We've got the station resupply contract, so I need an uncrewed orbital tug with its own pressurised cargo container. We'll fly it ourselves, two a year, and the same people who build it will load, check and launch it. It carries 8,000 kg of freight. The launcher lets go short of orbit, so the tug needs 250 kN of thrust and has to add at least 3.5 km/s fully loaded. Then it may fly free for up to two days. The equipment draws up to 900 W at 28 V. At the station the container stays behind as a store while the tug backs away, so they have to part in orbit.

It must fit a fairing 5 m across and 16 m long inside. Near the station nothing may reach beyond a 10 m circle. Keep it under 8.5 t dry and empty. The container holds cabin air at 1 bar and the crew needs an 800 mm clear way in. The station's port is 2.4 m across. It has twelve turning hooks, 90 by 40 mm, on a 965 mm radius, 30° apart from zero, and a flat sealing land from 2,180 to 2,340 mm diameter.

I'd like the pieces we make ourselves to stay under $300,000 a tug, with bought equipment on top. At two a year I won't pay for tooling that needs a series to earn its keep. We have a decent machine shop, sheet and plate work, certified welders and a paint booth. Around us there are foundries, forges, spinners, tube benders, moulders, composite shops, heat treaters, furnace brazers, coaters and board houses, plus the usual space equipment vendors. Tell me plainly where it falls short.

## Design

**What 3.5 km/s asks of the tank**

I start with mass. Allow 7.7 t for the empty stack and 8 t for freight. With two storable liquids that light on contact, 250 kN takes 56 kg/s of nitrogen tetroxide and 26 kg/s of monomethylhydrazine, so the exhaust speed is 250,000 / 82 = 3,050 m/s. Cryogenic propellants give more but boil off during two days of free flight, and they need an igniter.

I make the fuel space 1,580 mm long in a hull of 1,867 mm inside radius: 17 m³, or 14 t with 5% left empty. That burns for about 540 s together with 30 t of oxidiser. The stack goes from 60 t to 15.7 t, and 3,050 × ln(60 / 15.7) gives 4.1 km/s. Acceleration peaks at 250 / 15.7 = 16 m/s².

A hull as slim as the 2.5 m container would look simpler, but the same 44 m³ of tank would be about 5 m longer and break the 16 m limit. So the tank is 3.75 m across and a spun cone steps down to the port. One shared bulkhead parts the liquids. A separate fourth dome would cost 240 kg (15 m² of 6 mm sheet) and about 0.6 m of length. The price is that a single wall separates liquids that ignite on contact. A leak could kill whoever loads it, so the tank must get that fourth dome, a vented gap and a vented sleeve round the oxidiser pipe through the fuel: about 0.4 t with the longer barrel.

Feeding the engine by tank pressure fails at once. At 2 bar the 8 mm barrel carries 0.2 × 1,867 / 8 = 47 MPa. At the chamber's 39 bar it would need walls over 150 mm thick. So the tanks stay at 2 bar and two turbopumps raise the pressure.

**Keeping the engine alive for nine minutes**

An ablative lining that loses 0.05 mm/s would be 27 mm thinner after the burn, at a throat of only 105 mm radius. Instead the fuel cools the wall on its way to the injector. Two nickel 200 liners have 96 milled ribs under a stainless jacket. Fuel goes down the nozzle in half the channels and returns in the other half. At the throat the wall is 1.2 mm and the channels are about 3.2 by 8.7 mm, so 23 kg/s in 48 of them runs at 20 m/s. I estimate 355 °C in the metal there, which only a firing can confirm.

That path costs pressure, so the fuel pump delivers 61 bar: 29 l/s × 59 bar is 171 kW in the liquid and about 273 kW at the shaft. It turns at 11,900 rpm, within the 13,000 of its sealed hybrid bearings. These run in grease between two seals, each behind a drained gallery.

The bell is too large to cool with fuel cheaply, so it radiates. I expect up to 1,300 °C near its root, where stainless has no strength left. It is 2 mm molybdenum with a silicide coat, spun with 16 stiffening beads. It can't be welded to steel, so it has its own flange and 24 M8 screws in 10 mm holes. These let the hot flange grow by 1 mm, enough for a rise of about 400 °C; how hot it gets must be worked out, and the holes lengthened if it's more.

**Carrying and steering 250 kN**

Thrust passes from the injector through a fork, a cross and a second fork into a 50 mm plate and a 6 mm cone. At 300 mm radius the cone carries 250,000 / (2π × 300 × 6 × 0.707) = 31 MPa. It lands on the aft dome at about 1,040 mm radius. The 2 bar inside pushes back there with 680 kN, so the dome's crown stays in tension. The engine must never fire with the tank unpressurised, so the flight computers shut its valves while the fuel is below 1.8 bar, where the push is still 610 kN.

Each axis of the cross has two 40 mm journals in bronze bushes, with 125 kN on each. That is 118 MPa over 26.4 mm of length, which is high for bronze and acceptable only because the swing is ±6° and slow. Friction at 0.1 asks for 250 kN × 0.1 × 0.02 m = 500 N m. The tilted engine adds about 1,000 N m late in the burn (760 kg with its centre 0.8 m behind the pivot). A 6 kN ball-screw actuator has a lever of 855 mm at one end of the swing and 877 at the other, so it gives at least 5,100 N m. Its length changes by 90 and 91 mm either way, within a 195 mm stroke.

Two ducts bring the propellants to the engine outside the cone, and bellows take them across the pivot.

**Power inside a 10 m circle**

24 laminates of 45 W give 1,080 W. On two wings they would span 13.8 m, so there are four wings of six panels, spanning 8.86 m. Four also have an advantage when the sun lies along one wing axis: the other pair still gives 540 W. Pins and springs unfold them; there are no fold motors. Each wing turns on a stepper with a 100:1 reducer rated at 24 N m.

In the burn a 7 kg wing puts about 140 N m on its root. The latch bolts hold only 10 N m, so the wings are turned edge-on first and the hinge pins take it.

Twelve heat pipes of 120 W lead from the equipment deck to the hull's skin, eight behind white radiators and four behind slotted panels. The eight radiators have 2.46 m² and reject about 960 W at 300 K into dark sky.

**A container that stays behind**

The pressure wall is 4 mm: 0.101 × 1,138 / 4 = 29 MPa. A 2 mm debris shield stands 98 mm off it. The hatches seat from inside, so cabin pressure presses them shut with 57 kN. The station's hooks each pull 33 kN (392 kN over the inner seal, shared by twelve), which gussets beside every slot carry to the rim.

Between container and tug there is no air. Guide petals on a ring make first contact, six magnets on the same ring take hold, three jacks draw the port home, and twelve hooks turn behind the container's face. The burn presses this joint together, so the hooks are locks with 0.5 mm of play and not clamps.

Twenty shelves take 400 kg each. At 16 m/s² that bends a 900 mm shelf to about 50 MPa. The burn pulls freight towards the engine, so two ratchet straps go right round each shelf and its freight, a quarter of the way in from either end. Their four legs share 400 × 16 = 6.4 kN, 1.6 kN each, and are bought to hold 10 kN. The 40 straps weigh about 40 kg and come with the container.

**Making two a year**

The cost aim settles the hull. A milled rib grid would be lighter, but plain aluminium sheet, cut by laser, rolled and welded, needs no tooling. Ring frames are rolled extrusions. Domes, cones and the bell are spun. The four capsules, which cover small propellant accumulators on the skin, are folded from 2 mm sheet and welded at their corners, as drawn ones would need a press tool. Milling and turning are kept for fittings, moving parts and the engine's core, such as forks, hooks, wing frames, thruster blocks, pump rotors and liners. Actuators, valves, batteries, radios and cells are bought.

The container is built first, with its racks in before the upper bulkhead closes it. Five batteries go on the plate behind the tug's port. Welding goes on round them, and later round the two on the deck, so all seven stay under fire blankets until the tank goes on, and unplugged at the power unit until the last weld. The equipment rings and deck follow, then the tank with its thrusters, then the engine, and the wings last. Looms leave the deck through grommets and reach the engine by a raceway along the tank. Four screwed doors give access to the boxes on the equipment deck and the wing drives, but not to those five batteries: to change one, the tank must come off at its 24 splice screws.

**Check against the brief**

- Freight, 8,000 kg: to be tested. The shelves hold it in bending and the straps in tension at 16 m/s², but the launcher may pull harder, so its figure must go through the same sums, and the racks' welds need a load test.
- Loading by the people who build it: missed. One wall parts liquids that ignite on contact, so nobody may load this tank until it has the fourth dome, the vented gap and the sleeve. Both liquids, and the thrusters' hydrazine, are also poisonous to breathe, so even then those who load them need training and suits with their own air.
- Thrust, 250 kN: to be tested. Cooling, journal wear and the dome's bending at the cone's foot are the main doubts. The bending must be worked out before release, and a thicker ring set under the foot if the weld would yield.
- Speed gain, 3.5 km/s: met on paper at 4.1, about 4.0 after the changes. The oxidiser tank has about 5 m³ to spare, so the bulkhead isn't in its best place.
- Fairing, 5 by 16 m: met, 4.4 m over the thruster nozzles and 14.25 m long (about 14.9 with the fourth dome).
- 10 m circle: met, 8.87 m over the corners of the wing tips.
- Dry mass, 8.5 t: 7.7 t by estimate, about 8.1 after the changes, to be weighed.
- Cabin at 1 bar: to be tested. The wall's stress is low, but the end cones' knuckles need a proof test.
- Station port: the slots, 100 by 46 mm, take the hooks, and the seals lie on the land, between 2,210 and 2,310 mm; the face still needs a load test at 33 kN a hook.
- 800 mm way: met. The hatchways are 800 mm clear. The outer grip is 85 mm high, and straight across an open hatch it would stand 35 mm into that line. So it lies lengthwise, 200 mm off the middle, and its bar stays √(375² + 200²) − 10 = 415 mm from the tunnel's axis.
- Parting in orbit: to be tested. One stuck hook drive would hold the two together, so each hook needs a second release.
- 900 W for two days: to be tested. With about 60% of each orbit in sunlight the wings average 650 W at best. Two 80 Ah batteries would cover the gap for some 18 hours. Two days need 250 W × 48 h = 12 kWh with all wings facing the sun, and seven batteries hold 7 × 80 Ah × 28 V = 15.7 kWh. Whether the difference covers charging losses and the weaker output of warm cells is still to be worked out. Two stand on the equipment deck, which is full, and five (140 kg) behind the tug's port. The flight computers keep one end of the tug to the sun while it coasts, as with a wing axis towards it the gap grows to (900 − 0.6 × 540) W × 48 h = 28 kWh, more than the batteries hold; the thrusters' shadows on two wing roots are still to be checked.
- Cost: missed so far, as it isn't costed. Plain rolled walls, spun shells and folded capsules serve it; the dies for the extruded sections work against it. Each die must be priced against a section welded from stock bar.

Four more weak spots: sunlight on one side gives the radiators up to 0.86 m² × 1,361 W/m² × 0.2 = 234 W and they have 60 W to spare, so the slotted panels' share must be worked out, and white ones fitted if it's too small, before a thermal test; the thrusters' hydrazine freezes at 2 °C and has no heaters yet; molybdenum welds are brittle when cold, so the bell needs careful handling; and the launcher's acceleration and vibration loads are still to be agreed.

The fourth dome, its gap and sleeve, a better place for the bulkhead, the freight straps, the heaters and the hooks' second release aren't in the model that follows yet. Next:

1. Redraw the tank and add those other pieces; release waits for them. To be worked out are the fourth dome's curve and thickness, as the fuel's 2 bar could buckle a thin dome from outside, the vents of the gap and the sleeve, where the bulkhead goes, and the sums left open above.
2. Settle the dies, and cost all our own pieces against the $300,000; release waits for this too, as it would order them and their tools.

design.py (build123d, millimetres) builds the pieces and their assembly, and ends with product, the parts list, where each made piece names the folder of its shop programs. Its other words: bodies: what moves as one, the first standing still; joins: how the copies of a body hold; joints: a tree, each at 0 in the pose drawn; stops: copies that meet at the end of a range; loops: pins that close a linkage; couples: gears, screws, belts and cables; springs: their two ends; cables: drawn only; order: each copy with the way it comes from, and how far; show: about six seconds of the product at work; carries: the load of its use; yearly: how many are made in a year; spec: the ratings, loads, sizes and flows of such a product; drives: what moves each axis; tools: tool points with their payload. Part 1 of 6:

FILE: design.py
"""Uncrewed orbital tug with its pressurised cargo container, full size, standing on the container's free port."""

import math

from build123d import *


# Bearings round the hull are counted in degrees from the front wing towards the right one.
FIT_UP = 0.1  # gap left for a weld between rolled or spun pieces
PRESS = 0.03  # the seats of pressed pins are reamed this much under size
SHELL_ARC = 359.9  # a shell rolled from one sheet keeps a root gap for its seam weld
CLEAR = {3: 3.4, 4: 4.5, 5: 5.5, 6: 6.6, 8: 9, 10: 11, 12: 13.5, 16: 17.5}
SKIN_HOLE, LOOM_HOLE, LEAD_HOLE, PORT_HOLE, DECK_HOLE, FEEDTHROUGH_D = 18, 56, 10, 24, 90, 12  # cable ways, each with a grommet
PITCH = {3: 0.5, 4: 0.7, 5: 0.8, 6: 1, 8: 1.25, 10: 1.5, 12: 1.75, 16: 2, 20: 2.5}

# Docking ports
PORT_R, PORT_H, PORT_WALL, PORT_FLANGE = 1200, 250, 8, 12
FACE_R, WELL_R, FACE_T, WELL_T = 1080, 850, 15, 3
SEAL_RS, SEAL_CORD, GROOVE_W, GROOVE_D = (1110, 1150), 10, 15, 8  # two seal beads on the crew port; the tug's port holds no air
PORT_BOLT_R, PORT_BOLTS = 1165, [15 + 30 * k for k in range(12)]  # between the tug's rim and its deck
BLOCKS, BLOCK_ARC, BLOCK_R, BLOCK_H, BLOCK_T = (-30, 90, 210), 30, 1255, 230, 4
HANDLE_W, HANDLE_H, HANDLE_D, HANDLE_BEND = 300, 75, 20, 45
HOOK_R, HOOKS = 965, [30 * k for k in range(12)]
HOOK_L, HOOK_W, HOOK_T, HOOK_SHAFT, HOOK_EARS, HOOK_PIN, HOOK_PLAY = 90, 40, 25, 24, 130, 8, 0.5
HOOK_Z = -2 * FACE_T - HOOK_PLAY - HOOK_T
GUSSETS, GUSSET_T = [a + side * 4.5 for a in HOOKS for side in (-1, 1)], 12  # either side of each hook slot of the crew port
LOBE_R, NOTCH_W, PETALS = 690, 320, (0, 120, 240)
PETAL_T, PETAL_W, PETAL_TAB, PETAL_L, PETAL_TIP = 6, NOTCH_W - 4, 50, 170, 120
CAPTURE_R, CAPTURE_W, CAPTURE_T, CAPTURE_STROKE = 760, 140, 20, 150
MAGNETS, JACKS, MAGNET_D, MAGNET_H, STRIKER_T = [30 + 60 * k for k in range(6)], (60, 180, 300), 100, 24, 6
UMBILICAL_A, UMBILICAL_D, FEEDTHROUGH_R = 15, 40, 520
UNIT_FLANGE_R, UNIT_FLANGE_T, UNIT_FLANGE_HOLES, STRIKER_SINK = 34, 4, 40, 18  # umbilicals and hatch vents are screwed on by their flanges
JACK_D, JACK_L, JACK_ROD, JACK_HOLES = 110, 420, 40, 120

# Cargo container
BOX_Z, BOX_H, END_RING_H, COLLAR_H = PORT_H, 3180, 150, 80
BOX_MID, BOX_TOP = BOX_Z + BOX_H / 2, BOX_Z + BOX_H
SHELL_R, SHELL_T, SHIELD_R, SHIELD_T = 1136, 4, 1238, 2  # pressure wall behind the debris shield
SHELL_Z, COURSE_H = BOX_Z + END_RING_H, (BOX_H - 2 * END_RING_H) / 3
END_CONE_Z, END_CONE_T, END_CONE_H, END_CONE_BEND = 290, 8, 290, 30
END_CONE = [(440, 0), (540, 0), *((SHELL_R - END_CONE_T - FIT_UP, END_CONE_H + up) for up in (0, 50))]
SHELL_FRAME_ZS = (END_CONE_Z + END_CONE_H + 10, SHELL_Z + COURSE_H, SHELL_Z + 2 * COURSE_H, 2 * BOX_MID - END_CONE_Z - END_CONE_H - 10)  # at the cones' knuckles and the seams
TUNNEL_R, SEAT_H, HATCH_R, HATCH_T, HATCH_SEAL_R = 400, 20, 448, 15, 425  # 800 crew tunnel
HATCH_AXIS, HATCH_ARM_Y, HATCH_PLATE, HATCH_PIN, HATCH_GRIP_X, HATCH_GRIP_Y, VENT_AT, VENT_D = (490, 60), 70, 12, 12, -250, -200, (0, 350), 30  # the outer grip lies off the middle, clear of the crew's way when the hatch is open
DOG_L, DOG_W, DOG_T, DOG_PIN, SPINDLE_D, RAMP_AT, RAMP_W, RAMP_L, RAMP_SLOPE = 200, 44, 16, 6, 20, 70, 30, 70, 7
BLANKET_Z, BLANKET_ROW, BLANKET_T, BLANKET_FROM, BLANKET_ARC, BATTEN_W, BATTEN_H = 460, 920, 10, 16, 37, 30, 16
STRIP_Z, STRIP_H, STRIP_W, DOOR_Z, DOOR_W, DOOR_T = 570, 2220, 200, 2865, 300, 3
DOOR_WINDOW, DOOR_HOLES, CLINCH_HOLE = 230, 268, 6.4  # each door covers a window in the shield, through which the pressure wall is inspected
RACK_X, RACK_D, RACK_W, RACK_H, RACK_T, RACK_BEND, RACK_HOLE, SHELF_PITCH, SHELVES = 620, 400, 900, 2280, 6, 9, 100, 500, 5

# Hull stations
PORT_Z = BOX_TOP + COLLAR_H
DECK_Z, PORT_DECK_T = PORT_Z + PORT_H, 12
RIM_Z, RIBBED_Z, RADIATOR_Z, BATTERY_Z, COUPLING_Z, GOLD_Z = 4090, 4180, 5140, 5570, 6030, 6070
TANK_Z, GIRTH_Z, AFT_Z, BAND_Z, LIP_Z = 6390, 8260, 10130, 10280, 10450
HULL_R, SKIN_T, TANK_T, TILE_T = 1867, 3, 8, 2  # inside of the skins
SKIN_R, TANK_R = HULL_R + SKIN_T, HULL_R + TANK_T
PORT_DECK_R, LAMP_CONE_T, SHOULDER_R, SHOULDER_Z, SHOULDER_BEND = 1250, 4, 1844, 160, 120
LAMP_STEPS = [(PORT_R, 0), (1270, 0), (1285, 54), (1690, 135), (1694, SHOULDER_Z), (SHOULDER_R, SHOULDER_Z)]
CONE_SEAMS, PANEL_SEAMS, SEAM_FROM, SEAM_L, STRAP_T = (0, 45, 135, 180, 225, 315), [a + half for half in (0, 180) for a in (-74, -16, 16, 74)], 1300, 380, 3
CONE_GUSSET_T = 8  # a gusset behind each port bolt carries the thrust across the steps
LAMPS, LAMP_R, LAMP_D, CAMERAS, CAMERA_R, CAMERA_D = [30 + 60 * k for k in range(6)], 1560, 100, (10, 55, 190, 235), 1610, 60
LAMP_HOLES, CAMERA_HOLES, FLANGE_THREAD = 124, 76, 10  # both are screwed on from inside
RAIL_R, RAIL_Z, RAIL_D, RAIL_ARC, RAIL_POSTS = 1985, 4130, 30, 120, (-58, 0, 58)
RIBS, RIB_Z, RIB_L, RIB_W, RIB_H = 108, 4210, 640, 54, 14
QUARTERS, HALVES = (0, 90, 180, 270), (0, 180)
SEAM_A = 20  # the welds of the gold and aft rings lie here, those of the other skins opposite
RADIATOR_ARC, RADIATOR_T, GRILLE_PITCH = 22.2, 6, 1.7
CAPSULE_A, CAPSULE_Z, CAPSULE_L, CAPSULE_W, CAPSULE_H, CAPSULE_T, CAPSULE_FEET = 53.5, 5550, 780, 420, 125, 2, 150
ANTENNAS, ANTENNA_Z, ANTENNA_L, ANTENNA_HOLES = (-30, 90, 210), 4985, 1160, 60
PANEL_Z, PANEL_HOLES, PANEL_THREAD, PANEL_HOLE_D = 5790, (-30, 50, 160, 215), 40, 40.5  # two lamps and two test sockets
DECK_DOOR_ARC, DECK_DOOR_H, DECK_DOOR_T, DOOR_COLUMNS, DOOR_ROWS = 31, 380, 2, (-13, 0, 13), (-160, 160)  # a door under each wing drive
SPLICE_Z, SPLICES = COUPLING_Z - 30, [7.5 + 15 * k for k in range(24)]

# Equipment deck
HUB_R, BEAM_H, BEAM_W, BEAM_T, BEAM_BEND, DECK_T, FRAME_W, FRAME_T = 700, 300, 50, 3, 4, 8, 60, 6
SECTORS, FLOOR_Z = [60 * k for k in range(6)], RADIATOR_Z - FRAME_T / 2
BOTTLE_R, BOTTLE_D, BOTTLE_BOLT_R = 1060, 560, 305
UNIT_R, UNIT_A, UNIT_L, UNIT_W, UNIT_HOLES, DECK_WAY_R = 1590, 14, 440, 300, (410, 260), 1690
BATTERIES_AT = ((0, -700), (0, -250), (0, 250), (-500, 250), (500, 250))  # on the port deck, between the capture jacks
CARD_L, CARD_W, CARD_T, CARD_HOLES, CARD_X, CARD_BASE_T, CARD_POST = 160, 100, 1.6, (150, 90), 92, 3, 10
CARD_PLUGS = [(69, 10 * k - 35) for k in range(8)]
HEAT_PIPES, HEAT_PIPE_W, HEAT_PIPE_T, HEAT_PIPE_FROM, HEAT_PIPE_H = [a + half for half in HALVES for a in (-4, 4, 36, 84, 96, 124)], 30, 10, 1440, 380  # one beside each box, up to a radiator

# Tank
DOME_T, CROWN_R, KNUCKLE_R, DOME_SKIRT, MANHOLE_R, CAP_T = 6, 3000, 575, 50, 200, 15
DOME_R = HULL_R - DOME_T - FIT_UP
FORE_DOME_Z, BULKHEAD_Z, AFT_DOME_Z = 7200, 8400, 9980  # where the knuckles begin; oxidiser lies ahead of the bulkhead and fuel behind it
FILL_HOLE, FILL_A, FILL_Z, CONE_WAY_R, CONE_FILL_A, CONE_WAY_A = 40, 215, 6180, 750, 205, 215  # fill couplings and the helium line's way, on the far side
BAFFLE_ZS, BAFFLE_R = (7700, 9400), 1580
TILE_H, TILE_ARC, TILE_GAP, TILE_ZS, STRAP_ZS, GIRTH_H = 875, 15, 0.86, (6405, 7345, 8300, 9235), (7297, 9190), 60
PATCHES = [(a + h, z) for h in (0, 180) for a, z in ((-52, 8720), (-9.5, 8720), (39, 8720), (79, 8720), (-18.5, 6840), (43, 6840))]
STUDS = [(a + h, z) for h in (0, 180) for a, z in ((-38, 9680), (-23.5, 9680), (53, 9680), (66.5, 9680), (-33, 7810), (29, 7810), (-45, 7060), (15.5, 7060), (57, 7060), (74.5, 7060))]
RACEWAY_A, RACEWAY_W, RACEWAY_H, RACEWAY_L = 199, 120, 45, 1810  # on the far side
LOOM_ZS = (6340, 10200)

# Attitude thrusters
THRUSTER_ZS, BLOCK_W, BLOCK_D, PAD_H, NOZZLE_AXIS = (4630, 10130), 230, 120, 18, 66
VALVE_W, VALVE_D, BLOCK_HOLES, FEED_HOLE, FEED_UP = 150, 84, ((18, 95), (-18, -95)), 14, 50
NOZZLE_L, NOZZLE_R, NOZZLE_NECK, NOZZLE_STEM, NOZZLE_THREAD, NOZZLE_TAIL_D, NOZZLE_TAIL_L = 185, 67, 23, 22, 20, 16, 46

# Wings
WING_Z, ROOT_R, BAY_BACK, BAY_W, BAY_LOW, BAY_HIGH, BAY_D = 6500, 1955, 1850, 490, -35, 475, 80
POCKET_W, POCKET_LOW, POCKET_HIGH, STAGE_LEAD = 420, 15, 445, (40, 453)
BAY_CORNER, BAY_EDGE, BAY_FOOT, BAY_FOOT_BEND, BAY_FOOT_Z = 50, 10, [(70, BAY_LOW), (16, -88)], 20, 28
PANEL_L, ROOT_PANEL_L, PANEL_W, PANEL_T, BORDER, CELL_T, LEDGE = 410, 425, 400, 8, 25, 2, 4
HINGE_UP, KNUCKLE_W, KNUCKLE_PLAY, KNUCKLE_OUT, KNUCKLE_HEEL, HINGE_NOTCH, HINGE_PIN, HINGE_PIN_L = 7.6, 10, 0.2, 4, 16, 7, 4, 50
BOLT_D, BOLT_NOSE = 4.5, 3  # a latch bolt under each fold's pin
COIL_WIRE, COIL_R, COIL_TURNS, COIL_PITCH, COIL_LEG, COIL_FREE = 1.2, 3, 20, 1.35, 18, 30
POCKET_FLOOR = ROOT_R - BAY_BACK - 9 * HINGE_UP - PANEL_T / 2  # the folded stack lands on it
YOKE_D, YOKE_HUB = 23, 32
LID_Z, LID_W, LID_H, LID_T, LID_R, LID_STROKE, STAGE_Z, STAGE_L, STAGE_HOLES = 6972, 420, 360, 3, 1970, 375, 6948, 440, (12, 262)
LID_CORNER, LID_TAB_W, LID_TAB_H, LID_HOLES, LID_HOLES_UP = 20, 120, 65, 36, 378
DRIVE_L, DRIVE_R, DRIVE_FLANGE_R, DRIVE_BORE, SPIGOT_R, SEAT_GAP = 125, 42, 75, 30, 27, 34
DRIVE_HOLES, GEAR_PCD, GEAR_L, MOTOR_L, MOTOR_HOLES = ((-59, -12), (59, -12), (-40, 45), (40, 45)), 72, 45, 48, 31  # NEMA 17 face
SHAFT_R, SHAFT_END_R, SHAFT_BORE, SHAFT_TAIL, SHAFT_FLAT = 12.5, 10, 10, -135, 8.5

# Thrust structure and gimbal
CONE_TOP, CONE_T, PLATE_R, PLATE_T, CONE_RIBS = 11490, 6, 310, 50, [10 * k for k in range(36)]
GIMBAL_Z, SWING, FORK_W, FORK_T, FORK_AXIS, LUG_GAP, LUG_T, LUG_W, FORK_HOLES = 11630, 6, 144, 25, 90, 110, 30, 84, (80, 116)
TRUNNION_D, TRUNNION_HEAD, TRUNNION_HOLES, BUSH_D, BUSH_L, CROSS_W, CROSS_H = 40, 72, 56, 48, 28, 106, 80
ACTUATORS, LOWER_EYE, UPPER_EYE, EYE_GAP, CLEVIS_W, HORN_T = (-90, 180), (880, GIMBAL_Z), (790, 12160), 26, 80, 16
STRUT_D, STRUT_T, STRUT_FOOT_R = 32, 4, 530

# It burns 56 kg/s of nitrogen tetroxide with 26 kg/s of monomethylhydrazine, which light on contact: 250 kN at 39 bar through the 210 throat.
# The fuel cools the chamber before it burns: from the injector up one half of the ribbed liners to the bell's seat, down the other half, and on to the jets.
INJECTOR_Z, INJECTOR_R, INJECTOR_H, DISTRIBUTOR_T, INJECTOR_FACE_T, INLET_D = GIMBAL_Z + FORK_AXIS, 200, 68, 5, 20, 50
ROOM_R, ROOM_H, FUEL_WAY_R, FUEL_WAY_W, SPOKES, SPOKE_END, SPOKE_WALL = 148, 30, 173, 30, (-90, 30, 150), 60, 7
SUPPLY_WAY, RETURN_WAYS = (-54, 10), ((24, 156), (-126, -70))  # bearings from the fuel inlet
COOLANT_SLOT_R, COOLANT_SLOT_W, COOLANT_SLOTS = 183, 10, (SUPPLY_WAY, (96, RETURN_WAYS[0][1]), (RETURN_WAYS[1][0], -96))
RING_RS, RING_W, RING_D, RING_WINDOW = [26 + 28 * k for k in range(6)], 16, 12, (28, 14)  # oxidiser and fuel in turn, from the middle
DOUBLETS, OX_HOLE, FUEL_HOLE, JET_LEAN, JETS_APART, VEE_W = (20, 34, 48, 62, 76), 3, 2, 30, 11, 18  # 240 pairs of jets, 7 bar drop
FILM_HOLES, FILM_HOLE = 48, 1.6  # a ninth of the fuel cools the wall
INJECTOR_TOOLING, FACE_TOOLING = (388, 4, 10), (370, 3, 45)  # holes that hold the two discs down on the mill; the distributor lids them
INLET_Z, INJECTOR_FACE_Z = INJECTOR_Z + INJECTOR_H - ROOM_H, INJECTOR_Z + INJECTOR_H + DISTRIBUTOR_T
CHAMBER_T, CHAMBER = 6, [(170, -25), (190, -25), (190, 167), (115, 277), (115, 357), (430, 737), (480, 737)]
CHAMBER_FOOT, (EXIT_R, EXIT_H) = -CHAMBER_T, CHAMBER[-1]
THROAT_R, THROAT_WALL, LINER_SEAM, LINER_LIP_R, LINER_LIP_H, LINER_LIP_T, LINER_LAND = 105, 1.2, 345, 452, 7, 4, 6
CHAMBER_HOT = [(170, CHAMBER_FOOT), (170, 30, 20), (184, 70, 20), (184, 165, 10), (THROAT_R, 276, 30), (THROAT_R, LINER_SEAM)]  # the gas side
CHAMBER_WET = [(175, CHAMBER_FOOT), (175, 30), (186, 70), (186, 165.5), (THROAT_R + THROAT_WALL, 276.5, 29), (THROAT_R + THROAT_WALL, LINER_SEAM)]  # the channels' floor
NOZZLE_HOT = [CHAMBER_HOT[-1], (THROAT_R, 357.5, 26), (134.5, 400, 100), (422, EXIT_H + LINER_LIP_H)]
NOZZLE_WET = [CHAMBER_WET[-1], (THROAT_R + THROAT_WALL, 357, 25), (270, 556, 57500), (424, EXIT_H + LINER_LIP_H - LINER_LIP_T)]
LINER_RIBS, LINER_RIB_T, LINER_RIB_FROM, TURN_R, TURN_STEP, TURN_RIB_T = 96, 4, 50, 234, 8, 3
EXHAUST_BOSS_D, EXHAUST_MOAT = 112, (76, 68)  # the moat's half width and half height
CHAMBER_Z, HOOP_D, HOOP_ZS = INJECTOR_FACE_Z + INJECTOR_FACE_T + CHAMBER_T, 26, (11840, 11895, 11950)
BELL_T, BELL_BEADS, BEAD_H = 2, 16, 9
BELL_FLANGE_IN, BELL_FLANGE_H, BELL_PLAY, BELL_GASKET_T = 436, 18, 0.5, 1
BELL_SCREWS, BELL_SCREW_HOLE = (932, 24), 10  # wide holes let the hot flange grow
EXIT_Z = CHAMBER_Z + EXIT_H
BELL_Z = EXIT_Z + BELL_T
BELL = [(453, BELL_FLANGE_H), (488, 90), (572, 260), (672, 510), (756, 800), (824, 1090), (871, 1390), (894, 1690)]
MANIFOLD_D, MANIFOLD_AT, PIPE_T, TAP_D, DISCHARGE_D = 100, 360, 3, 50, 90
EXHAUST_A, EXHAUST_ZS, GAS_VALVE_A, GAS_VALVE_R, GAS_VALVE_Z, MAIN_VALVE_A, MAIN_VALVE_R, MAIN_VALVE_Z = 72, (12180, 12265), -38, 525, 12380, -58.5, 300, 11990
GENERATOR_R, GENERATOR_ZS, BLEED_D, BLEED_Z = 610, (12000, 12335), 70, 11790  # the generator's foot and its outlet
START_A, START_R, START_Z, START_D, START_SEAT = 148, 600, 11890, 410, 12
DUCT_D, DUCT_HOLE, DUCT_T, DUCT_BEND, DUCT_R, DUCT_TOP, DUCT_END = 120, 120.17, 6, 300, 1480, 11540, 10400
CONTROLLER_AT, CONTROLLER_HOLES, CONTROLLER_SOCKET = (298, 240), 130, 58  # on the far pump's stay

# Turbopumps, welded shut. Heights count from the cover over the impeller; the rotors turn clockwise, seen from the bell.
# Each lifts its liquid from 2 bar: fuel 29 l/s to 61 bar at 11900 rpm with 273 kW, oxidiser 39 l/s to 55 bar at 8800 rpm with 315 kW.
# The inducers need 4.3 m of head over the vapour pressure, and have 7. The gas generator gives the turbines about 3 kg/s at 40 bar.
PUMP_R, PUMP_A, PUMP_Z, INTAKE_R, INTAKE_Z, DISCHARGE_ZS, GAS_Z = 520, 45, 11925, 70, -135, (-73, 15), 381
BOWL_T, NECK_R, NECK_Z, CASING_T, CASING_Z, HEAD_R, HEAD_Z, CAP_R, SPIKE_Z = 8, 134, 88, 4, 316, 140, 456, 85, 464
BOWL = [(INTAKE_R + FIT_UP, -102), (157, -102, 60), (157, -18, 60), (NECK_R, 13, 20), (NECK_R, NECK_Z)]
PUMP_SHAFT_R, SHAFT_ENDS, HUB_OUT, ROTOR_PIN, ROTOR_PINS = 17.5, (-75, 273), 27, 12, (-55, -29, 256)  # the pins of inducer, impeller and turbine wheel
INDUCER_R, INDUCER_ZS, SCREW_ZS, SCREW_BLADES, SCREW_LEAD, SCREW_T, TIP_GAP = 55, (-128, -43), (-112, -68), 3, 60, 3, 0.5
IMPELLER_R, IMPELLER_VANES, VANE_H, VANE_T, IMPELLER_VANE, WEAR_R, BALANCE_HOLE = 90, 6, 14, 4, ((58, 0), (87.5, 60), 100), 74, 8  # a vane: radius and angle of each end, and its curve
SHROUD_R, SHROUD_H, DIFFUSER_VANES, DIFFUSER_VANE = 128, 26, 7, ((96, 0), (124, -60), -140)
COVER_Z, COLUMN_R, COLUMN_Z, PUMP_SEATS, SEAL_R, SEAL_W, SEAL_ZS, DRAIN_D, DRAIN_T, DRAIN_ZS = 32, 52, 241, (60, 190), 40, 14, (20, 227), 10, 1, (50, 217)
WHEEL_R, WHEEL_ZS, BLADES, BLADE_W, BLADE_H, SHIELD_WALL = 120, (271, 292), 40, 20, 17, 3
JETS, JET_R, JET_THROAT, JET_H, JET_FEED, JET_PLATE_R, JET_PLATE_T, PLUG_WELDS = 6, 84, 6, 14, 16, 130, 20, (140, 3, 30)

FOOT = (Align.CENTER, Align.CENTER, Align.MIN)
UP, DOWN = Vector(0, 0, 1), Vector(0, 0, -1)


# ---------------------------------------------------------------- places and sketches

def outward(a):
    return Vector(math.sin(math.radians(a)), -math.cos(math.radians(a)), 0)


def polar(r, a, z=0):
    return outward(a) * r + UP * z


def clock(a, z=0):
    """Turns a piece's +x to the bearing a, and lifts it to z."""
    return Pos(0, 0, z) * Rot(0, 0, a - 90)


def facing(r, a, z):
    """A frame on the hull: x round it, y up, z outward."""
    return Location(Plane(polar(r, a, z), x_dir=outward(a + 90), z_dir=outward(a)))


def edgewise(r, a, z):
    """A frame in a plane through the hull's axis: x outward, y up."""
    return Location(Plane(polar(r, a, z), x_dir=outward(a), z_dir=outward(a - 90)))


def at_bearing(r, a, z=0):
    """A point in the frame of a piece that is centred on its own +x."""
    return polar(r, a + 90, z)


def degrees_of(length, r):
    return math.degrees(length / r)


def grid(length, width):
    return [(x * length / 2, y * width / 2) for x in (-1, 1) for y in (-1, 1)]


def circle_of(diameter, count, first=0):
    return [tuple(at_bearing(diameter / 2, first + 360 * k / count))[:2] for k in range(count)]


def meridian(a=0):
    return Plane((0, 0, 0), x_dir=at_bearing(1, a), z_dir=at_bearing(1, a - 90))


def outline(points, plane=Plane.XY):
    """A third number is the radius of that corner."""
    with BuildSketch(plane) as sketch:
        Polygon(*(point[:2] for point in points), align=None)
        for x, y, radius in (point for point in points if len(point) > 2):
            fillet(sketch.vertices().sort_by_distance((x, y))[0], radius)
    return sketch.sketch


def band(r, thickness, height, low=0):
    return [(r, low), (r + thickness, low), (r + thickness, low + height), (r, low + height)]


def hoop(profile, angle=360):
    """Adds a profile (r, z) turned about z, centred on +x."""
    revolve(outline(profile, meridian(-angle / 2)), Axis.Z, angle)


def peg(d, at, along, length, mode=Mode.ADD):
    with Locations(Plane(Vector(at), z_dir=Vector(along))):
        Cylinder(d / 2, length, align=FOOT, mode=mode)


def bore(d, at, along, depth):
    peg(d, at, along, depth, Mode.SUBTRACT)


def drilled(d, at, along, depth):
    """A blind hole that ends in the drill's point."""
    bore(d, at, along, depth)
    with Locations(Plane(at + along * depth, z_dir=along)):
        Cone(d / 2, 0, 0.3 * d, align=FOOT, mode=Mode.SUBTRACT)


def bores(d, points, z, depth):
    """Holes that go down from z."""
    with Locations([(x, y, z - depth) for x, y in points]):
        Cylinder(d / 2, depth, align=FOOT, mode=Mode.SUBTRACT)


def blind_thread(d, at, along, depth):
    bore(d, at, along, depth)
    bore(round(d - PITCH[d], 1), at, along, depth + 3 * PITCH[d])


def radial_bore(d, r, a, z):
    bore(d, at_bearing(r - 25, a, z), at_bearing(1, a), 50)


def window(r, a, arc, low, high):
    revolve(outline(band(r - 20, 50, high - low, low), meridian(a - arc / 2)), Axis.Z, arc, mode=Mode.SUBTRACT)


def slab(x0, x1, y0, y1, z0, z1, mode=Mode.ADD):
    with Locations(((x0 + x1) / 2, (y0 + y1) / 2, (z0 + z1) / 2)):
        Box(abs(x1 - x0), abs(y1 - y0), abs(z1 - z0), mode=mode)


def rounded(length, width, radius, x=0, y=0, z=0):
    with BuildSketch(Plane.XY.offset(z)) as sketch:
        with Locations((x, y)):
            RectangleRounded(length, width, radius)
    return sketch.sketch


def route(points, radii):
    """Straights and tangent arcs through the corners of a polyline."""
    points, edges = [Vector(p) for p in points], []
    here = points[0]
    for before, corner, after, radius in zip(points, points[1:], points[2:], radii):
        way_in, way_out = (corner - before).normalized(), (after - corner).normalized()
        reach = radius * math.tan(math.radians(way_in.get_angle(way_out)) / 2)
        start, end = corner - way_in * reach, corner + way_out * reach
        if (start - here).length > 1e-4:
            edges.append(Edge.make_line(here, start))
        if radius:
            edges.append(Edge.make_tangent_arc(start, way_in, end))
        here = end
    return edges + [Edge.make_line(here, points[-1])]


def wall(inside, thickness, radius=0):
    """Section (x, z) of a formed sheet: the metal lies to the right of the inside line. radius is that of every bend; a third number is the line's own radius at that corner."""
    points = [Vector(x, 0, z) for x, z, *_ in inside]
    rights = [Vector((q - p).Z, 0, -(q - p).X).normalized() for p, q in zip(points, points[1:])]
    outside = [p + (m + n) * (thickness / (1 + m.dot(n))) for p, m, n in zip(points, [rights[0], *rights], [*rights, rights[-1]])]
    lefts = [m.cross(n).Y < 0 for m, n in zip(rights, rights[1:])]
    radii = [corner[2] if len(corner) > 2 else radius and radius + thickness * (not left) for corner, left in zip(inside[1:], lefts)]
    inner, outer = route(points, radii), route(outside, [r and r + (thickness if left else -thickness) for r, left in zip(radii, lefts)])
    return Face(Wire([*inner, Edge.make_line(points[-1], outside[-1]), *outer, Edge.make_line(outside[0], points[0])]))


def eased(line, radius):
    """The line of a spun wall, each sharp corner taken in steps of 25 degrees at most."""
    points, result = [Vector(p) for p in line], [line[0]]
    for before, corner, after in zip(points, points[1:], points[2:]):
        steps = math.ceil((corner - before).get_angle(after - corner) / 25)
        arc = route([before, corner, after], [radius])[-2]
        turn = radius * math.tan(arc.length / radius / steps / 2)
        result += [tuple(round(v, 2) for v in arc @ (k / steps) + arc % (k / steps) * turn)[:2] for k in range(steps)]
    return result + [line[-1]]


def pipe(points, radius, d, thickness=0):
    """Adds a bent tube or rod; its first point is the piece's origin."""
    points = [Vector(p) - Vector(points[0]) for p in points]
    with BuildSketch(Plane((0, 0, 0), z_dir=points[1])) as end:
        Circle(d / 2)
        if thickness:
            Circle(d / 2 - thickness, mode=Mode.SUBTRACT)
    sweep(end.sketch, Wire(route(points, [radius] * len(points))))


def round_hoop(r, d, thickness=0, angle=360):
    with BuildSketch(meridian(-angle / 2)) as end:
        with Locations((r, 0)):
            Circle(d / 2)
            if thickness:
                Circle(d / 2 - thickness, mode=Mode.SUBTRACT)
    revolve(end.sketch, Axis.Z, angle)


def rolled(r, thickness, height, angle=SHELL_ARC):
    with BuildPart() as part:
        hoop(band(r, thickness, height), angle)
    return part.part


def half_ring(profile, hole=0, z=0):
    """Half a ring frame, rolled from an extrusion, with the port's bolt holes down from z."""
    with BuildPart() as part:
        hoop(profile, 180)
        if hole:
            bores(hole, [tuple(at_bearing(PORT_BOLT_R, a - 90))[:2] for a in PORT_BOLTS if a < 180], z, 20)
    return part.part


def bar(section, length):
    with BuildPart() as part:
        extrude(outline(section), length, dir=UP)
    return part.part


def turned(profile):
    with BuildPart() as part:
        hoop(profile)
    return part.part


def annulus(r_in, r_out, thickness, hole=0, holes=()):
    with BuildPart() as part:
        hoop(band(r_in, r_out - r_in, thickness))
        if hole:
            bores(hole, holes, thickness, thickness)
    return part.part


def groove(r, z, way):
    return [(r - GROOVE_W / 2, z), (r - GROOVE_W / 2, z + way * GROOVE_D), (r + GROOVE_W / 2, z + way * GROOVE_D), (r + GROOVE_W / 2, z)]


# ---------------------------------------------------------------- docking ports

TUG_RIM = [(FACE_R, 0), (PORT_R, 0), (PORT_R, PORT_H), (PORT_R - 70, PORT_H), (PORT_R - 70, PORT_H - PORT_FLANGE), (PORT_R - PORT_WALL, PORT_H - PORT_FLANGE), (PORT_R - PORT_WALL, FACE_T), (FACE_R, FACE_T)]
PORT_RIM = [TUG_RIM[0], *groove(SEAL_RS[0], 0, 1), *groove(SEAL_RS[1], 0, 1), *TUG_RIM[1:]]
GUSSET_IN, GUSSET_OUT, GUSSET_H = WELL_R + 10, PORT_R - PORT_WALL - FIT_UP, PORT_H - PORT_FLANGE - FACE_T - FIT_UP
COLLAR = [(1120, 0), (1190, 0), (1190, 16), (1130, 16), (1130, COLLAR_H - FACE_T), (1175, COLLAR_H - FACE_T), (1175, COLLAR_H), (FACE_R, COLLAR_H), (FACE_R, COLLAR_H - FACE_T), (1120, COLLAR_H - FACE_T)]
HANDLE_BLOCK = [(PORT_R + FIT_UP, 0), (BLOCK_R, 0), (BLOCK_R, BLOCK_H), (PORT_R + FIT_UP, BLOCK_H), (PORT_R + FIT_UP, BLOCK_H - BLOCK_T), (BLOCK_R - BLOCK_T, BLOCK_H - BLOCK_T),
                (BLOCK_R - BLOCK_T, BLOCK_T), (PORT_R + FIT_UP, BLOCK_T)]
HANDLE_FOOT = math.sqrt(BLOCK_R ** 2 - (HANDLE_W / 2 - HANDLE_D / 2) ** 2)
HANDLE = [(0, 0, 0), (0, 0, HANDLE_H), (HANDLE_W, 0, HANDLE_H), (HANDLE_W, 0, 0)]
PORT_WAYS = [tuple(polar(HOOK_R, a))[:2] for a in [*HOOKS, UMBILICAL_A]] + [(0, 0)]  # leads of the hook drives, the umbilical and the magnets
UNIT_FLANGE = grid(UNIT_FLANGE_HOLES, UNIT_FLANGE_HOLES)
PETAL = [(-PETAL_L * math.cos(math.pi / 4), -PETAL_L * math.sin(math.pi / 4)), (0, 0), (PETAL_TAB, 0)]


def make_port_rim():
    return half_ring(PORT_RIM)


def make_tug_rim():
    return half_ring(TUG_RIM, 12, PORT_H)


def make_port_gusset():
    """Takes the 33 kN of a hook from the face to the rim; x is the radius."""
    return bar([(GUSSET_IN, 0), (GUSSET_OUT, 0), (GUSSET_OUT, GUSSET_H), (PORT_R - 70, GUSSET_H), (GUSSET_IN, 60)], GUSSET_T)


def make_docking_collar():
    return half_ring(COLLAR)


def umbilical_seat():
    seat = at_bearing(HOOK_R, UMBILICAL_A)
    bore(UMBILICAL_D, seat, UP, FACE_T)
    bores(4, [(seat.X + x, seat.Y + y) for x, y in UNIT_FLANGE], FACE_T, FACE_T)


def hook_slots():
    with BuildSketch() as slots:
        with PolarLocations(HOOK_R, len(HOOKS)):
            RectangleRounded(HOOK_W + 6, HOOK_L + 10, 8)
    return slots.sketch


def make_free_face():
    with BuildPart() as face:
        hoop(band(WELL_R, FACE_R - FIT_UP - WELL_R, FACE_T))
        extrude(hook_slots(), FACE_T, mode=Mode.SUBTRACT)
        umbilical_seat()
    return face.part


def make_passive_face():
    """The three notches take the capture ring's petals, which cam out the roll error."""
    with BuildPart() as face:
        hoop(band(LOBE_R, FACE_R - FIT_UP - LOBE_R, FACE_T))
        extrude(hook_slots(), FACE_T, mode=Mode.SUBTRACT)
        umbilical_seat()
        with BuildSketch():
            with PolarLocations(WELL_R - 150, len(PETALS)):
                RectangleRounded(300, NOTCH_W, 20)
        extrude(amount=FACE_T, mode=Mode.SUBTRACT)
        bores(8, [tuple(at_bearing(CAPTURE_R, a))[:2] for a in MAGNETS], FACE_T, FACE_T)
    return face.part


def make_active_face():
    with BuildPart() as face:
        hoop(band(WELL_R, FACE_R - FIT_UP - WELL_R, FACE_T))
        bores(HOOK_SHAFT + 2, circle_of(2 * HOOK_R, len(HOOKS)), FACE_T, FACE_T)
        umbilical_seat()
        bores(8, [tuple(at_bearing(HOOK_R, a) + at_bearing(side * HOOK_EARS / 2, a + 90))[:2] for a in HOOKS for side in (-1, 1)], FACE_T, FACE_T)
    return face.part


def flanged_unit(d, depth, body):
    """A bought unit whose plug goes that deep into a hole; body is its profile above the flange."""
    with BuildPart() as unit:
        hoop([(0, -depth), (d / 2 - 0.1, -depth), (d / 2 - 0.1, 0), (UNIT_FLANGE_R, 0), (UNIT_FLANGE_R, UNIT_FLANGE_T), (body[0][0], UNIT_FLANGE_T), *body])
        bores(CLEAR[4], UNIT_FLANGE, UNIT_FLANGE_T, UNIT_FLANGE_T)
    return unit.part


def make_umbilical():
    return flanged_unit(UMBILICAL_D, FACE_T, [(15, 45), (0, 45)])


def make_port_well():
    return rolled(WELL_R, WELL_T, PORT_H - FACE_T - 5)


def make_handle_block():
    with BuildPart() as block:
        hoop(HANDLE_BLOCK, BLOCK_ARC)
    return block.part


def make_block_end():
    return bar([(0, 0), (BLOCK_R - PORT_R - FIT_UP, 0), (BLOCK_R - PORT_R - FIT_UP, BLOCK_H), (0, BLOCK_H)], BLOCK_T)


def make_handle():
    with BuildPart() as handle:
        pipe(HANDLE, HANDLE_BEND, HANDLE_D)
    return handle.part


def make_guide_petal():
    half = PETAL_W / 2
    with BuildPart() as petal:
        extrude(wall(PETAL, PETAL_T, 2 * PETAL_T), half, both=True)
        slope = Plane((0, 0, 0), x_dir=(-1, 0, -1), z_dir=(-1, 0, 1))
        for side in (-1, 1):
            extrude(outline([(60, side * half), (PETAL_L, side * PETAL_TIP / 2), (PETAL_L + 1, side * PETAL_TIP / 2), (PETAL_L + 1, side * half)], slope), 20, both=True, mode=Mode.SUBTRACT)
    return petal.part


def make_capture_ring():
    with BuildPart() as ring:
        hoop(band(CAPTURE_R - CAPTURE_W / 2, CAPTURE_W, CAPTURE_T))
        bores(CLEAR[16], [tuple(at_bearing(CAPTURE_R, a))[:2] for a in JACKS], CAPTURE_T, CAPTURE_T)
        bores(CLEAR[10], [tuple(at_bearing(CAPTURE_R, a))[:2] for a in MAGNETS], CAPTURE_T, CAPTURE_T)
    return ring.part


def make_striker():
    hole, sink = CLEAR[8] / 2, STRIKER_SINK / 2
    return turned([(hole, 0), (MAGNET_D / 2 + 5, 0), (MAGNET_D / 2 + 5, STRIKER_T), (sink, STRIKER_T), (hole, STRIKER_T - sink + hole)])


def make_capture_magnet():
    with BuildPart() as magnet:
        Cylinder(MAGNET_D / 2, MAGNET_H, align=FOOT)
        bores(10, [(0, 0)], MAGNET_H, 18)
    return magnet.part


def make_capture_jack():
    with BuildPart() as case:
        extrude(rounded(JACK_HOLES + 30, JACK_HOLES + 30, 15), 15)
        Cylinder(JACK_D / 2, JACK_L, align=FOOT)
        bores(JACK_ROD + 0.1, [(0, 0)], 240, 240)
        bores(CLEAR[10], grid(JACK_HOLES, JACK_HOLES), 15, 15)
    return case.part


def make_capture_rod():
    with BuildPart() as rod:
        Cylinder(JACK_ROD / 2, DECK_Z + PORT_DECK_T + 240 - CAPTURE_Z - CAPTURE_T, align=FOOT)
        bore(16, (0, 0, 0), UP, 32)
    return rod.part


def make_hook():
    with BuildPart() as hook:
        extrude(rounded(HOOK_L, HOOK_W, 8), HOOK_T)
        bores(HOOK_SHAFT, [(0, 0)], HOOK_T, HOOK_T)
        bore(HOOK_PIN - PRESS, (0, -HOOK_W / 2, HOOK_T / 2), (0, 1, 0), HOOK_W)
    return hook.part


def make_hook_drive():
    with BuildPart() as case:
        extrude(rounded(96, HOOK_EARS + 26, 13), 12)
        Cylinder(45, 160, align=FOOT)
        bores(HOOK_SHAFT + 0.1, [(0, 0)], 60, 60)
        bores(40.1, [(0, 0)], 60, 20)
        bores(CLEAR[8], [(0, -HOOK_EARS / 2), (0, HOOK_EARS / 2)], 12, 12)
    return case.part


def make_hook_spindle():
    with BuildPart() as spindle:
        hoop([(0, HOOK_Z), (HOOK_SHAFT / 2, HOOK_Z), (HOOK_SHAFT / 2, 40), (20, 40), (20, 59.9), (0, 59.9)])
        bore(HOOK_PIN, (0, -HOOK_W / 2, HOOK_Z + HOOK_T / 2), (0, 1, 0), HOOK_W)
    return spindle.part


def make_port_deck():
    with BuildPart() as deck:
        Cylinder(PORT_DECK_R, PORT_DECK_T, align=FOOT)
        bores(CLEAR[12], [tuple(polar(PORT_BOLT_R, a))[:2] for a in PORT_BOLTS], PORT_DECK_T, PORT_DECK_T)
        bores(JACK_ROD + 4, [tuple(polar(CAPTURE_R, a))[:2] for a in JACKS], PORT_DECK_T, PORT_DECK_T)
        bores(10, [tuple((clock(a) * Pos(CAPTURE_R + x, y)).position)[:2] for a in JACKS for x, y in grid(JACK_HOLES, JACK_HOLES)], PORT_DECK_T, PORT_DECK_T)
        bores(PORT_HOLE, PORT_WAYS, PORT_DECK_T, PORT_DECK_T)
        bores(6, [(x + dx, y + dy) for x, y in BATTERIES_AT for dx, dy in grid(*UNIT_HOLES)], PORT_DECK_T, PORT_DECK_T)
    return deck.part


CAPTURE_Z = PORT_Z + STRIKER_T + MAGNET_H

# ---------------------------------------------------------------- cargo container

END_RING = [(SHELL_R - 8, 0), (1228, 0), (1248, 20), (1248, 110), (1260, 120), (1260, 140), (1248, END_RING_H), (SHIELD_R, END_RING_H), (SHIELD_R, 24), (1226, 12),
            (SHELL_R + SHELL_T, 12), (SHELL_R + SHELL_T, END_RING_H), (SHELL_R - 8, END_RING_H)]
SHELL_FRAME = [(SHELL_R + SHELL_T + FIT_UP, -30), (SHELL_R + SHELL_T + 4, -30), (SHELL_R + SHELL_T + 4, -2), (SHIELD_R - 4, -2), (SHIELD_R - 4, -30), (SHIELD_R - 0.1, -30), (SHIELD_R - 0.1, 30),
               (SHIELD_R - 4, 30), (SHIELD_R - 4, 2), (SHELL_R + SHELL_T + 4, 2), (SHELL_R + SHELL_T + 4, 30), (SHELL_R + SHELL_T + FIT_UP, 30)]
HATCH_SEAT = [(TUNNEL_R, -20), (HATCH_R - 10, -20), (HATCH_R - 10, 0), (HATCH_R, 0), (HATCH_R, SEAT_H), *groove(HATCH_SEAL_R, SEAT_H, -1)[::-1], (TUNNEL_R, SEAT_H)]
COVER_R = SHIELD_R + SHIELD_T
HOOP_BATTEN, BATTEN_ARC = band(COVER_R, BATTEN_H, BATTEN_W, -BATTEN_W / 2), 4 * BLANKET_ARC - degrees_of(BATTEN_W + 2, COVER_R)
EDGE_BATTEN = [(0, -BATTEN_W / 2), (BATTEN_H, -BATTEN_W / 2), (BATTEN_H, BATTEN_W / 2), (0, BATTEN_W / 2)]
AIR_HOLES = [(RACK_D / 2, -155), (RACK_D / 2, 155)]
FOOT_SLOPE = math.asin((RACK_W / 2 + 38) / SHELL_R)  # each side ends in a foot that lies on the shell
FOOT_R, FOOT_SIN, FOOT_COS = SHELL_R - 0.2, math.sin(FOOT_SLOPE), math.cos(FOOT_SLOPE)
RACK_SIDE = [(0, 40), (0, 0), *((FOOT_R * FOOT_COS + along * FOOT_SIN - RACK_X, RACK_W / 2 - FOOT_R * FOOT_SIN + along * FOOT_COS) for along in ((FOOT_R * FOOT_SIN - RACK_W / 2) / FOOT_COS, -18))]
SHELF = [(0, 60), (0, 0), (RACK_D - 24, 0), (RACK_D - 24, 60)]
RAMP_RISE = math.tan(math.radians(RAMP_SLOPE))
RAMP_H = 2 + RAMP_L / 2 * RAMP_RISE  # in its middle
DOG_ZS = (-22 - DOG_T, SEAT_H + HATCH_T + RAMP_H + DOG_W / 2 * RAMP_RISE)  # the outer dog is only a handle; the inner one rides up the ramp
LATCH_TURN = 180 - math.degrees(math.atan2(RAMP_L / 2, RAMP_AT - RAMP_W / 2) + math.asin(DOG_W / 2 / math.hypot(RAMP_L / 2, RAMP_AT - RAMP_W / 2)))  # until its tail meets the ramp's back
SPINDLE_R, SPINDLE_TOP, SPINDLE_GROOVE = SPINDLE_D / 2 - 0.03, DOG_ZS[1] + DOG_T, (8, 20, 23.2)  # groove for an O-ring 16 x 2.5
SPINDLE_IN = [(SPINDLE_R - 1, SPINDLE_TOP), (SPINDLE_R, SPINDLE_TOP - 1), (SPINDLE_R, -END_CONE_T - 0.05), (16, -END_CONE_T - 0.05)]
SPINDLE_OUT = [(SPINDLE_R - 1, DOG_ZS[0]), (SPINDLE_R, DOG_ZS[0] + 1), (SPINDLE_R, DOG_ZS[0] + DOG_T), (16, DOG_ZS[0] + DOG_T)]
SPINDLE_HOLE, POST_R, POST_H, POST_LEAD = 23, 25, round(DOG_ZS[1] - 0.5, 1), 3.5
POST_IN = [(SPINDLE_D / 2 + POST_LEAD * math.tan(math.radians(18)), 0), (SPINDLE_D / 2, POST_LEAD, 2), (SPINDLE_D / 2, POST_H)]  # the O-ring's lead-in, to ISO 3601-2
DOOR_MID = DOOR_Z + DOOR_W / 2
DOOR_FIXINGS = [(degrees_of(x, COVER_R), DOOR_MID + z) for x, z in grid(DOOR_HOLES, DOOR_HOLES)]


def make_end_ring():
    return half_ring(END_RING)


def make_shell_course():
    return rolled(SHELL_R, SHELL_T, COURSE_H)


def make_shell_frame():
    return half_ring(SHELL_FRAME)

def make_end_cone():
    with BuildPart() as cone:
        revolve(wall(eased(END_CONE, END_CONE_BEND), END_CONE_T, 0), Axis.Z)
        bores(FEEDTHROUGH_D, [(0, FEEDTHROUGH_R)], 0, END_CONE_T)
        bores(SPINDLE_HOLE, [(-HATCH_AXIS[0], 0)], 0, END_CONE_T)
    return cone.part


def make_feedthrough():
    with BuildPart() as gland:
        with BuildSketch():
            RegularPolygon(9.5, 6, major_radius=False)
        extrude(amount=10)
        peg(FEEDTHROUGH_D, (0, 0, 0), DOWN, END_CONE_T)
        bores(8, [(0, 0)], 10, 10 + END_CONE_T)
    return gland.part


def make_hatch_seat():
    return turned(HATCH_SEAT)


def make_hatch():
    with BuildPart() as hatch:
        Cylinder(HATCH_R, HATCH_T, align=FOOT)
        bores(VENT_D, [VENT_AT], HATCH_T, HATCH_T)
        for x, y in UNIT_FLANGE:
            blind_thread(4, (VENT_AT[0] + x, VENT_AT[1] + y, HATCH_T), DOWN, 9.5)
    return hatch.part


def make_hatch_vent():
    return flanged_unit(VENT_D, 45, [(12, 20), (22, 20), (22, 32), (0, 32)])


def make_hatch_arm():
    """Drawn about its pin; the heel lands on the end cone when the hatch stands open."""
    sole = SEAT_H + HATCH_T - HATCH_AXIS[1]
    with BuildPart() as arm:
        extrude(outline([(-300, sole), (-20, sole), (HATCH_AXIS[1], 10), (HATCH_AXIS[1], 25), (-60, 25), (-300, sole + 15)]), HATCH_PLATE)
        bores(HATCH_PIN + 0.2, [(0, 0)], HATCH_PLATE, HATCH_PLATE)
    return arm.part


def make_hatch_lug():
    with BuildPart() as lug:
        with BuildSketch():
            Circle(22)
            Polygon((-22, 0), (-32, -HATCH_AXIS[1]), (38, -HATCH_AXIS[1]), (22, 0), align=None)
        extrude(amount=HATCH_PLATE)
        bores(HATCH_PIN - PRESS, [(0, 0)], HATCH_PLATE, HATCH_PLATE)
    return lug.part


def make_latch_post():
    return turned([*POST_IN, (POST_R, POST_H), (POST_R, 0)])


def make_latch_spindle():
    root, low, high = SPINDLE_GROOVE
    with BuildPart() as spindle:
        hoop([(0, SPINDLE_TOP), *SPINDLE_IN, *SPINDLE_OUT[::-1], (0, DOG_ZS[0])])
        revolve(outline(band(root, 5, high - low, low), Plane.XZ), Axis.Z, mode=Mode.SUBTRACT)
        for z in DOG_ZS:
            bore(DOG_PIN, (0, -DOG_W / 2, z + DOG_T / 2), (0, 1, 0), DOG_W)
    return spindle.part


def make_latch_ramp():
    with BuildPart() as ramp:
        extrude(outline([(-RAMP_L / 2, 0), (RAMP_L / 2, 0), *((y, RAMP_H - y * RAMP_RISE) for y in (RAMP_L / 2, -RAMP_L / 2))], Plane.YZ), RAMP_W / 2, both=True)
    return ramp.part


def make_latch_dog():
    with BuildPart() as dog:
        with BuildSketch():
            SlotOverall(DOG_L, DOG_W)
        extrude(amount=DOG_T)
        bores(SPINDLE_D, [(0, 0)], DOG_T, DOG_T)
        bore(DOG_PIN - PRESS, (0, -DOG_W / 2, DOG_T / 2), (0, 1, 0), DOG_W)
    return dog.part


def make_rack_side():
    with BuildPart() as side:
        extrude(wall(RACK_SIDE, RACK_T, RACK_BEND), RACK_H / 2, both=True)
        bores(RACK_HOLE, [(RACK_D / 2, (k - (SHELVES - 2) / 2) * SHELF_PITCH) for k in range(SHELVES - 1)], 1, RACK_T + 2)
    return side.part


def make_rack_shelf():
    with BuildPart() as shelf:
        extrude(wall(SHELF, RACK_T, RACK_BEND), RACK_W / 2, both=True)
        bores(4, AIR_HOLES, 0, RACK_T)
    return shelf.part


def make_air_unit():
    with BuildPart() as unit:
        extrude(rounded(200, 340, 10, RACK_D / 2), 4)
        extrude(rounded(200, 280, 10, RACK_D / 2), 180)
        bore(150, (RACK_D / 2 - 100, 0, 92), (1, 0, 0), 15)
        bores(CLEAR[4], AIR_HOLES, 4, 4)
    return unit.part


def make_debris_shield():
    return rolled(SHIELD_R, SHIELD_T, 3 * COURSE_H, 89.9)


def make_door_shield():
    with BuildPart() as shield:
        add(make_debris_shield())
        window(SHIELD_R, 0, degrees_of(DOOR_WINDOW, SHIELD_R), *(DOOR_MID - SHELL_Z + side * DOOR_WINDOW / 2 for side in (-1, 1)))
        for a, z in DOOR_FIXINGS:
            radial_bore(CLINCH_HOLE, SHIELD_R, a, z - SHELL_Z)
    return shield.part


def make_blanket():
    return rolled(COVER_R, BLANKET_T, BLANKET_ROW - BATTEN_W - 20, BLANKET_ARC - 2.5)


def make_hoop_batten():
    with BuildPart() as batten:
        hoop(HOOP_BATTEN, BATTEN_ARC)
    return batten.part


def make_edge_batten():
    return bar(EDGE_BATTEN, 3 * BLANKET_ROW + BATTEN_W)


def make_loom_strip():
    return rolled(COVER_R, 3, STRIP_H, degrees_of(STRIP_W, COVER_R))


def make_access_door():
    with BuildPart() as door:
        hoop(band(COVER_R, DOOR_T, DOOR_W), degrees_of(DOOR_W, COVER_R))
        for a, z in DOOR_FIXINGS:
            radial_bore(CLEAR[5], COVER_R, a, z - DOOR_Z)
    return door.part


# ---------------------------------------------------------------- equipment section

RIM_FRAME = [(1790, 0), (1858, 0), (1858, 82), (SKIN_R, 82), (SKIN_R, RIBBED_Z - RIM_Z), (1790, RIBBED_Z - RIM_Z), (1790, 84), (1852, 84), (1852, 6), (1790, 6)]
FRAME_R = HULL_R - FIT_UP
RING_FRAME = [(FRAME_R, -30), (FRAME_R, 30), (FRAME_R - 4, 30), (FRAME_R - 4, FRAME_T / 2), (HULL_R - FRAME_W, FRAME_T / 2), (HULL_R - FRAME_W, -FRAME_T / 2), (FRAME_R - 4, -FRAME_T / 2), (FRAME_R - 4, -30)]
COUPLING = [(1853, -60), (FRAME_R, -60), (FRAME_R, 0), (SKIN_R, 0), (SKIN_R, 4), (1856, 20), (TANK_R, 36), (TANK_R, GOLD_Z - COUPLING_Z), (1810, GOLD_Z - COUPLING_Z), (1810, 33), (1846, 33), (1846, 6), (1853, 0)]
DOOR_SILL, DOOR_SCREWS = band(FRAME_R - 8, 8, 30, -15), [(a + b, PANEL_Z + z) for a in QUARTERS for b in DOOR_COLUMNS for z in DOOR_ROWS]
STRINGER = [(0, -RIB_W / 2), (RIB_H, 8 - RIB_W / 2), (RIB_H, RIB_W / 2 - 8), (0, RIB_W / 2), (0, RIB_W / 2 - 6), (RIB_H - 3, RIB_W / 2 - 11), (RIB_H - 3, 11 - RIB_W / 2), (0, 6 - RIB_W / 2)]
HANDRAIL = [(RAIL_R + x * RAIL_D / 2, z * RAIL_D / 2) for x, z in ((1, -0.4), (1, 0.4), (0.4, 1), (-0.4, 1), (-1, 0.4), (-1, -0.4), (-0.4, -1), (0.4, -1))]
SEAM_COVER, PANEL_STRAP, SHOULDER_STRAP = band(-24, 24, 28, -14), band(-STRAP_T, STRAP_T, 12, -6), band(SHOULDER_BEND + LAMP_CONE_T + 0.05, STRAP_T, 16, -8)
BEAM = [(0, BEAM_W), (0, 0), (BEAM_H - 2 * BEAM_T, 0), (BEAM_H - 2 * BEAM_T, BEAM_W)]
BEAM_L = FRAME_R - 4 - HUB_R - 1
COVER_H, COVER_T, COVER_BEND = 68, 2, 3
CARD_COVER = [(-UNIT_W / 2, COVER_H), (-95, COVER_H), (-95, 0), (95, 0), (95, COVER_H), (UNIT_W / 2, COVER_H)]
CONE_BASE_Z = DECK_Z + PORT_DECK_T + LAMP_CONE_T
LAMP_CONE = [*eased(LAMP_STEPS, 12)[:-1], (SHOULDER_R, SHOULDER_Z, SHOULDER_BEND), (SHOULDER_R, RIM_Z - CONE_BASE_Z)]
CONE_SLOPE = math.atan2(LAMP_STEPS[3][1] - LAMP_STEPS[2][1], LAMP_STEPS[3][0] - LAMP_STEPS[2][0])
CONE_UNITS = ((LAMP_D, LAMP_HOLES, LAMP_R, LAMPS), (CAMERA_D, CAMERA_HOLES, CAMERA_R, CAMERAS))
HEAT_PIPE = [(HEAT_PIPE_FROM, HEAT_PIPE_T), (FRAME_R - HEAT_PIPE_T, HEAT_PIPE_T), (FRAME_R - HEAT_PIPE_T, HEAT_PIPE_H)]


def cone_rise(r):
    return LAMP_STEPS[2][1] + (r - LAMP_STEPS[2][0]) * math.tan(CONE_SLOPE)


def on_lamp_cone(r, a):
    """A frame on the outside of the lamp cone's slope, in the cone's coordinates: x up the slope, z off the metal."""
    normal = outward(a) * math.sin(CONE_SLOPE) + DOWN * math.cos(CONE_SLOPE)
    return Plane(polar(r, a, cone_rise(r)) + normal * LAMP_CONE_T, x_dir=outward(a) * math.cos(CONE_SLOPE) + UP * math.sin(CONE_SLOPE), z_dir=normal)


def make_lamp_cone():
    """A collar round the port, a shallow slope, a step, and a round shoulder up to the rim."""
    with BuildPart() as cone:
        revolve(wall([(PORT_R - 5, 0), *LAMP_CONE[1:]], LAMP_CONE_T), Axis.Z)
        with BuildSketch():
            RegularPolygon(PORT_R, 64)  # a round hole
        extrude(amount=-LAMP_CONE_T, mode=Mode.SUBTRACT)
        for d, holes, r, bearings in CONE_UNITS:
            for seat in (on_lamp_cone(r, a).offset(10) for a in bearings):
                for size, x in ((d, 0), (CLEAR[5], -holes / 2), (CLEAR[5], holes / 2)):
                    bore(size, seat.origin + seat.x_dir * x, -seat.z_dir, 25)
    return cone.part


def make_cone_gusset():
    """x is the radius; it is sniped clear of the cone's bends."""
    inner, outer, top = PORT_R + 5, SHOULDER_R - FIT_UP, LAMP_CONE[-1][1] - 4
    slope = [(r, cone_rise(r) + FIT_UP) for r in (1305, 1670)]
    return bar([(inner, 0), (1250, 0), (1275, 62), *slope, (1690, 172), (1790, 200), (outer, 285), (outer, top), (1700, top), (inner, 130)], CONE_GUSSET_T)


def make_seam_cover():
    return bar(SEAM_COVER, SEAM_L)


def make_panel_strap():
    return bar(PANEL_STRAP, SEAM_L)


def make_shoulder_strap():
    with BuildPart() as strap:
        hoop(SHOULDER_STRAP, 90)
    return strap.part


def cone_unit(d, depth, holes, head):
    """A bought unit whose body goes that deep through the lamp cone; head is its profile outside."""
    with BuildPart() as unit:
        hoop([(0, -depth), (d / 2 - 0.1, -depth), (d / 2 - 0.1, 0), *head])
        bores(5, circle_of(holes, 2), FLANGE_THREAD, FLANGE_THREAD)
    return unit.part


def make_floodlamp():
    return cone_unit(LAMP_D, 90, LAMP_HOLES, [(75, 0), (75, 8), (60, 18), (30, 26), (0, 28)])


def make_camera():
    return cone_unit(CAMERA_D, 110, CAMERA_HOLES, [(45, 0), (45, 11), (42, 14), (26, 14), (22, 8), (0, 8)])


def make_heat_pipe():
    """Lies on the deck and stands against the skin behind a radiator; x is the radius."""
    with BuildPart() as tube:
        extrude(wall(HEAT_PIPE, HEAT_PIPE_T, 36), HEAT_PIPE_W / 2, both=True)
    return tube.part


def make_rim_frame():
    return half_ring(RIM_FRAME)


def make_handrail():
    with BuildPart() as rail:
        hoop(HANDRAIL, RAIL_ARC)
    return rail.part


def make_rail_post():
    return turned(band(0, 10, RAIL_R - RAIL_D / 2 - RIM_FRAME[1][0]))


def make_ribbed_skin():
    with BuildPart() as skin:
        hoop(band(HULL_R, SKIN_T, RADIATOR_Z - RIBBED_Z), SHELL_ARC)
        for a in SECTORS:
            radial_bore(SKIN_HOLE, HULL_R, a - SEAM_A, THRUSTER_ZS[0] + FEED_UP - RIBBED_Z)
        for a in ANTENNAS:
            for d, up in ((CLEAR[6], -ANTENNA_HOLES), (SKIN_HOLE, 0), (CLEAR[6], ANTENNA_HOLES)):
                radial_bore(d, HULL_R, a - SEAM_A, ANTENNA_Z + up - RIBBED_Z)
    return skin.part


def make_stringer():
    return bar(STRINGER, RIB_L)
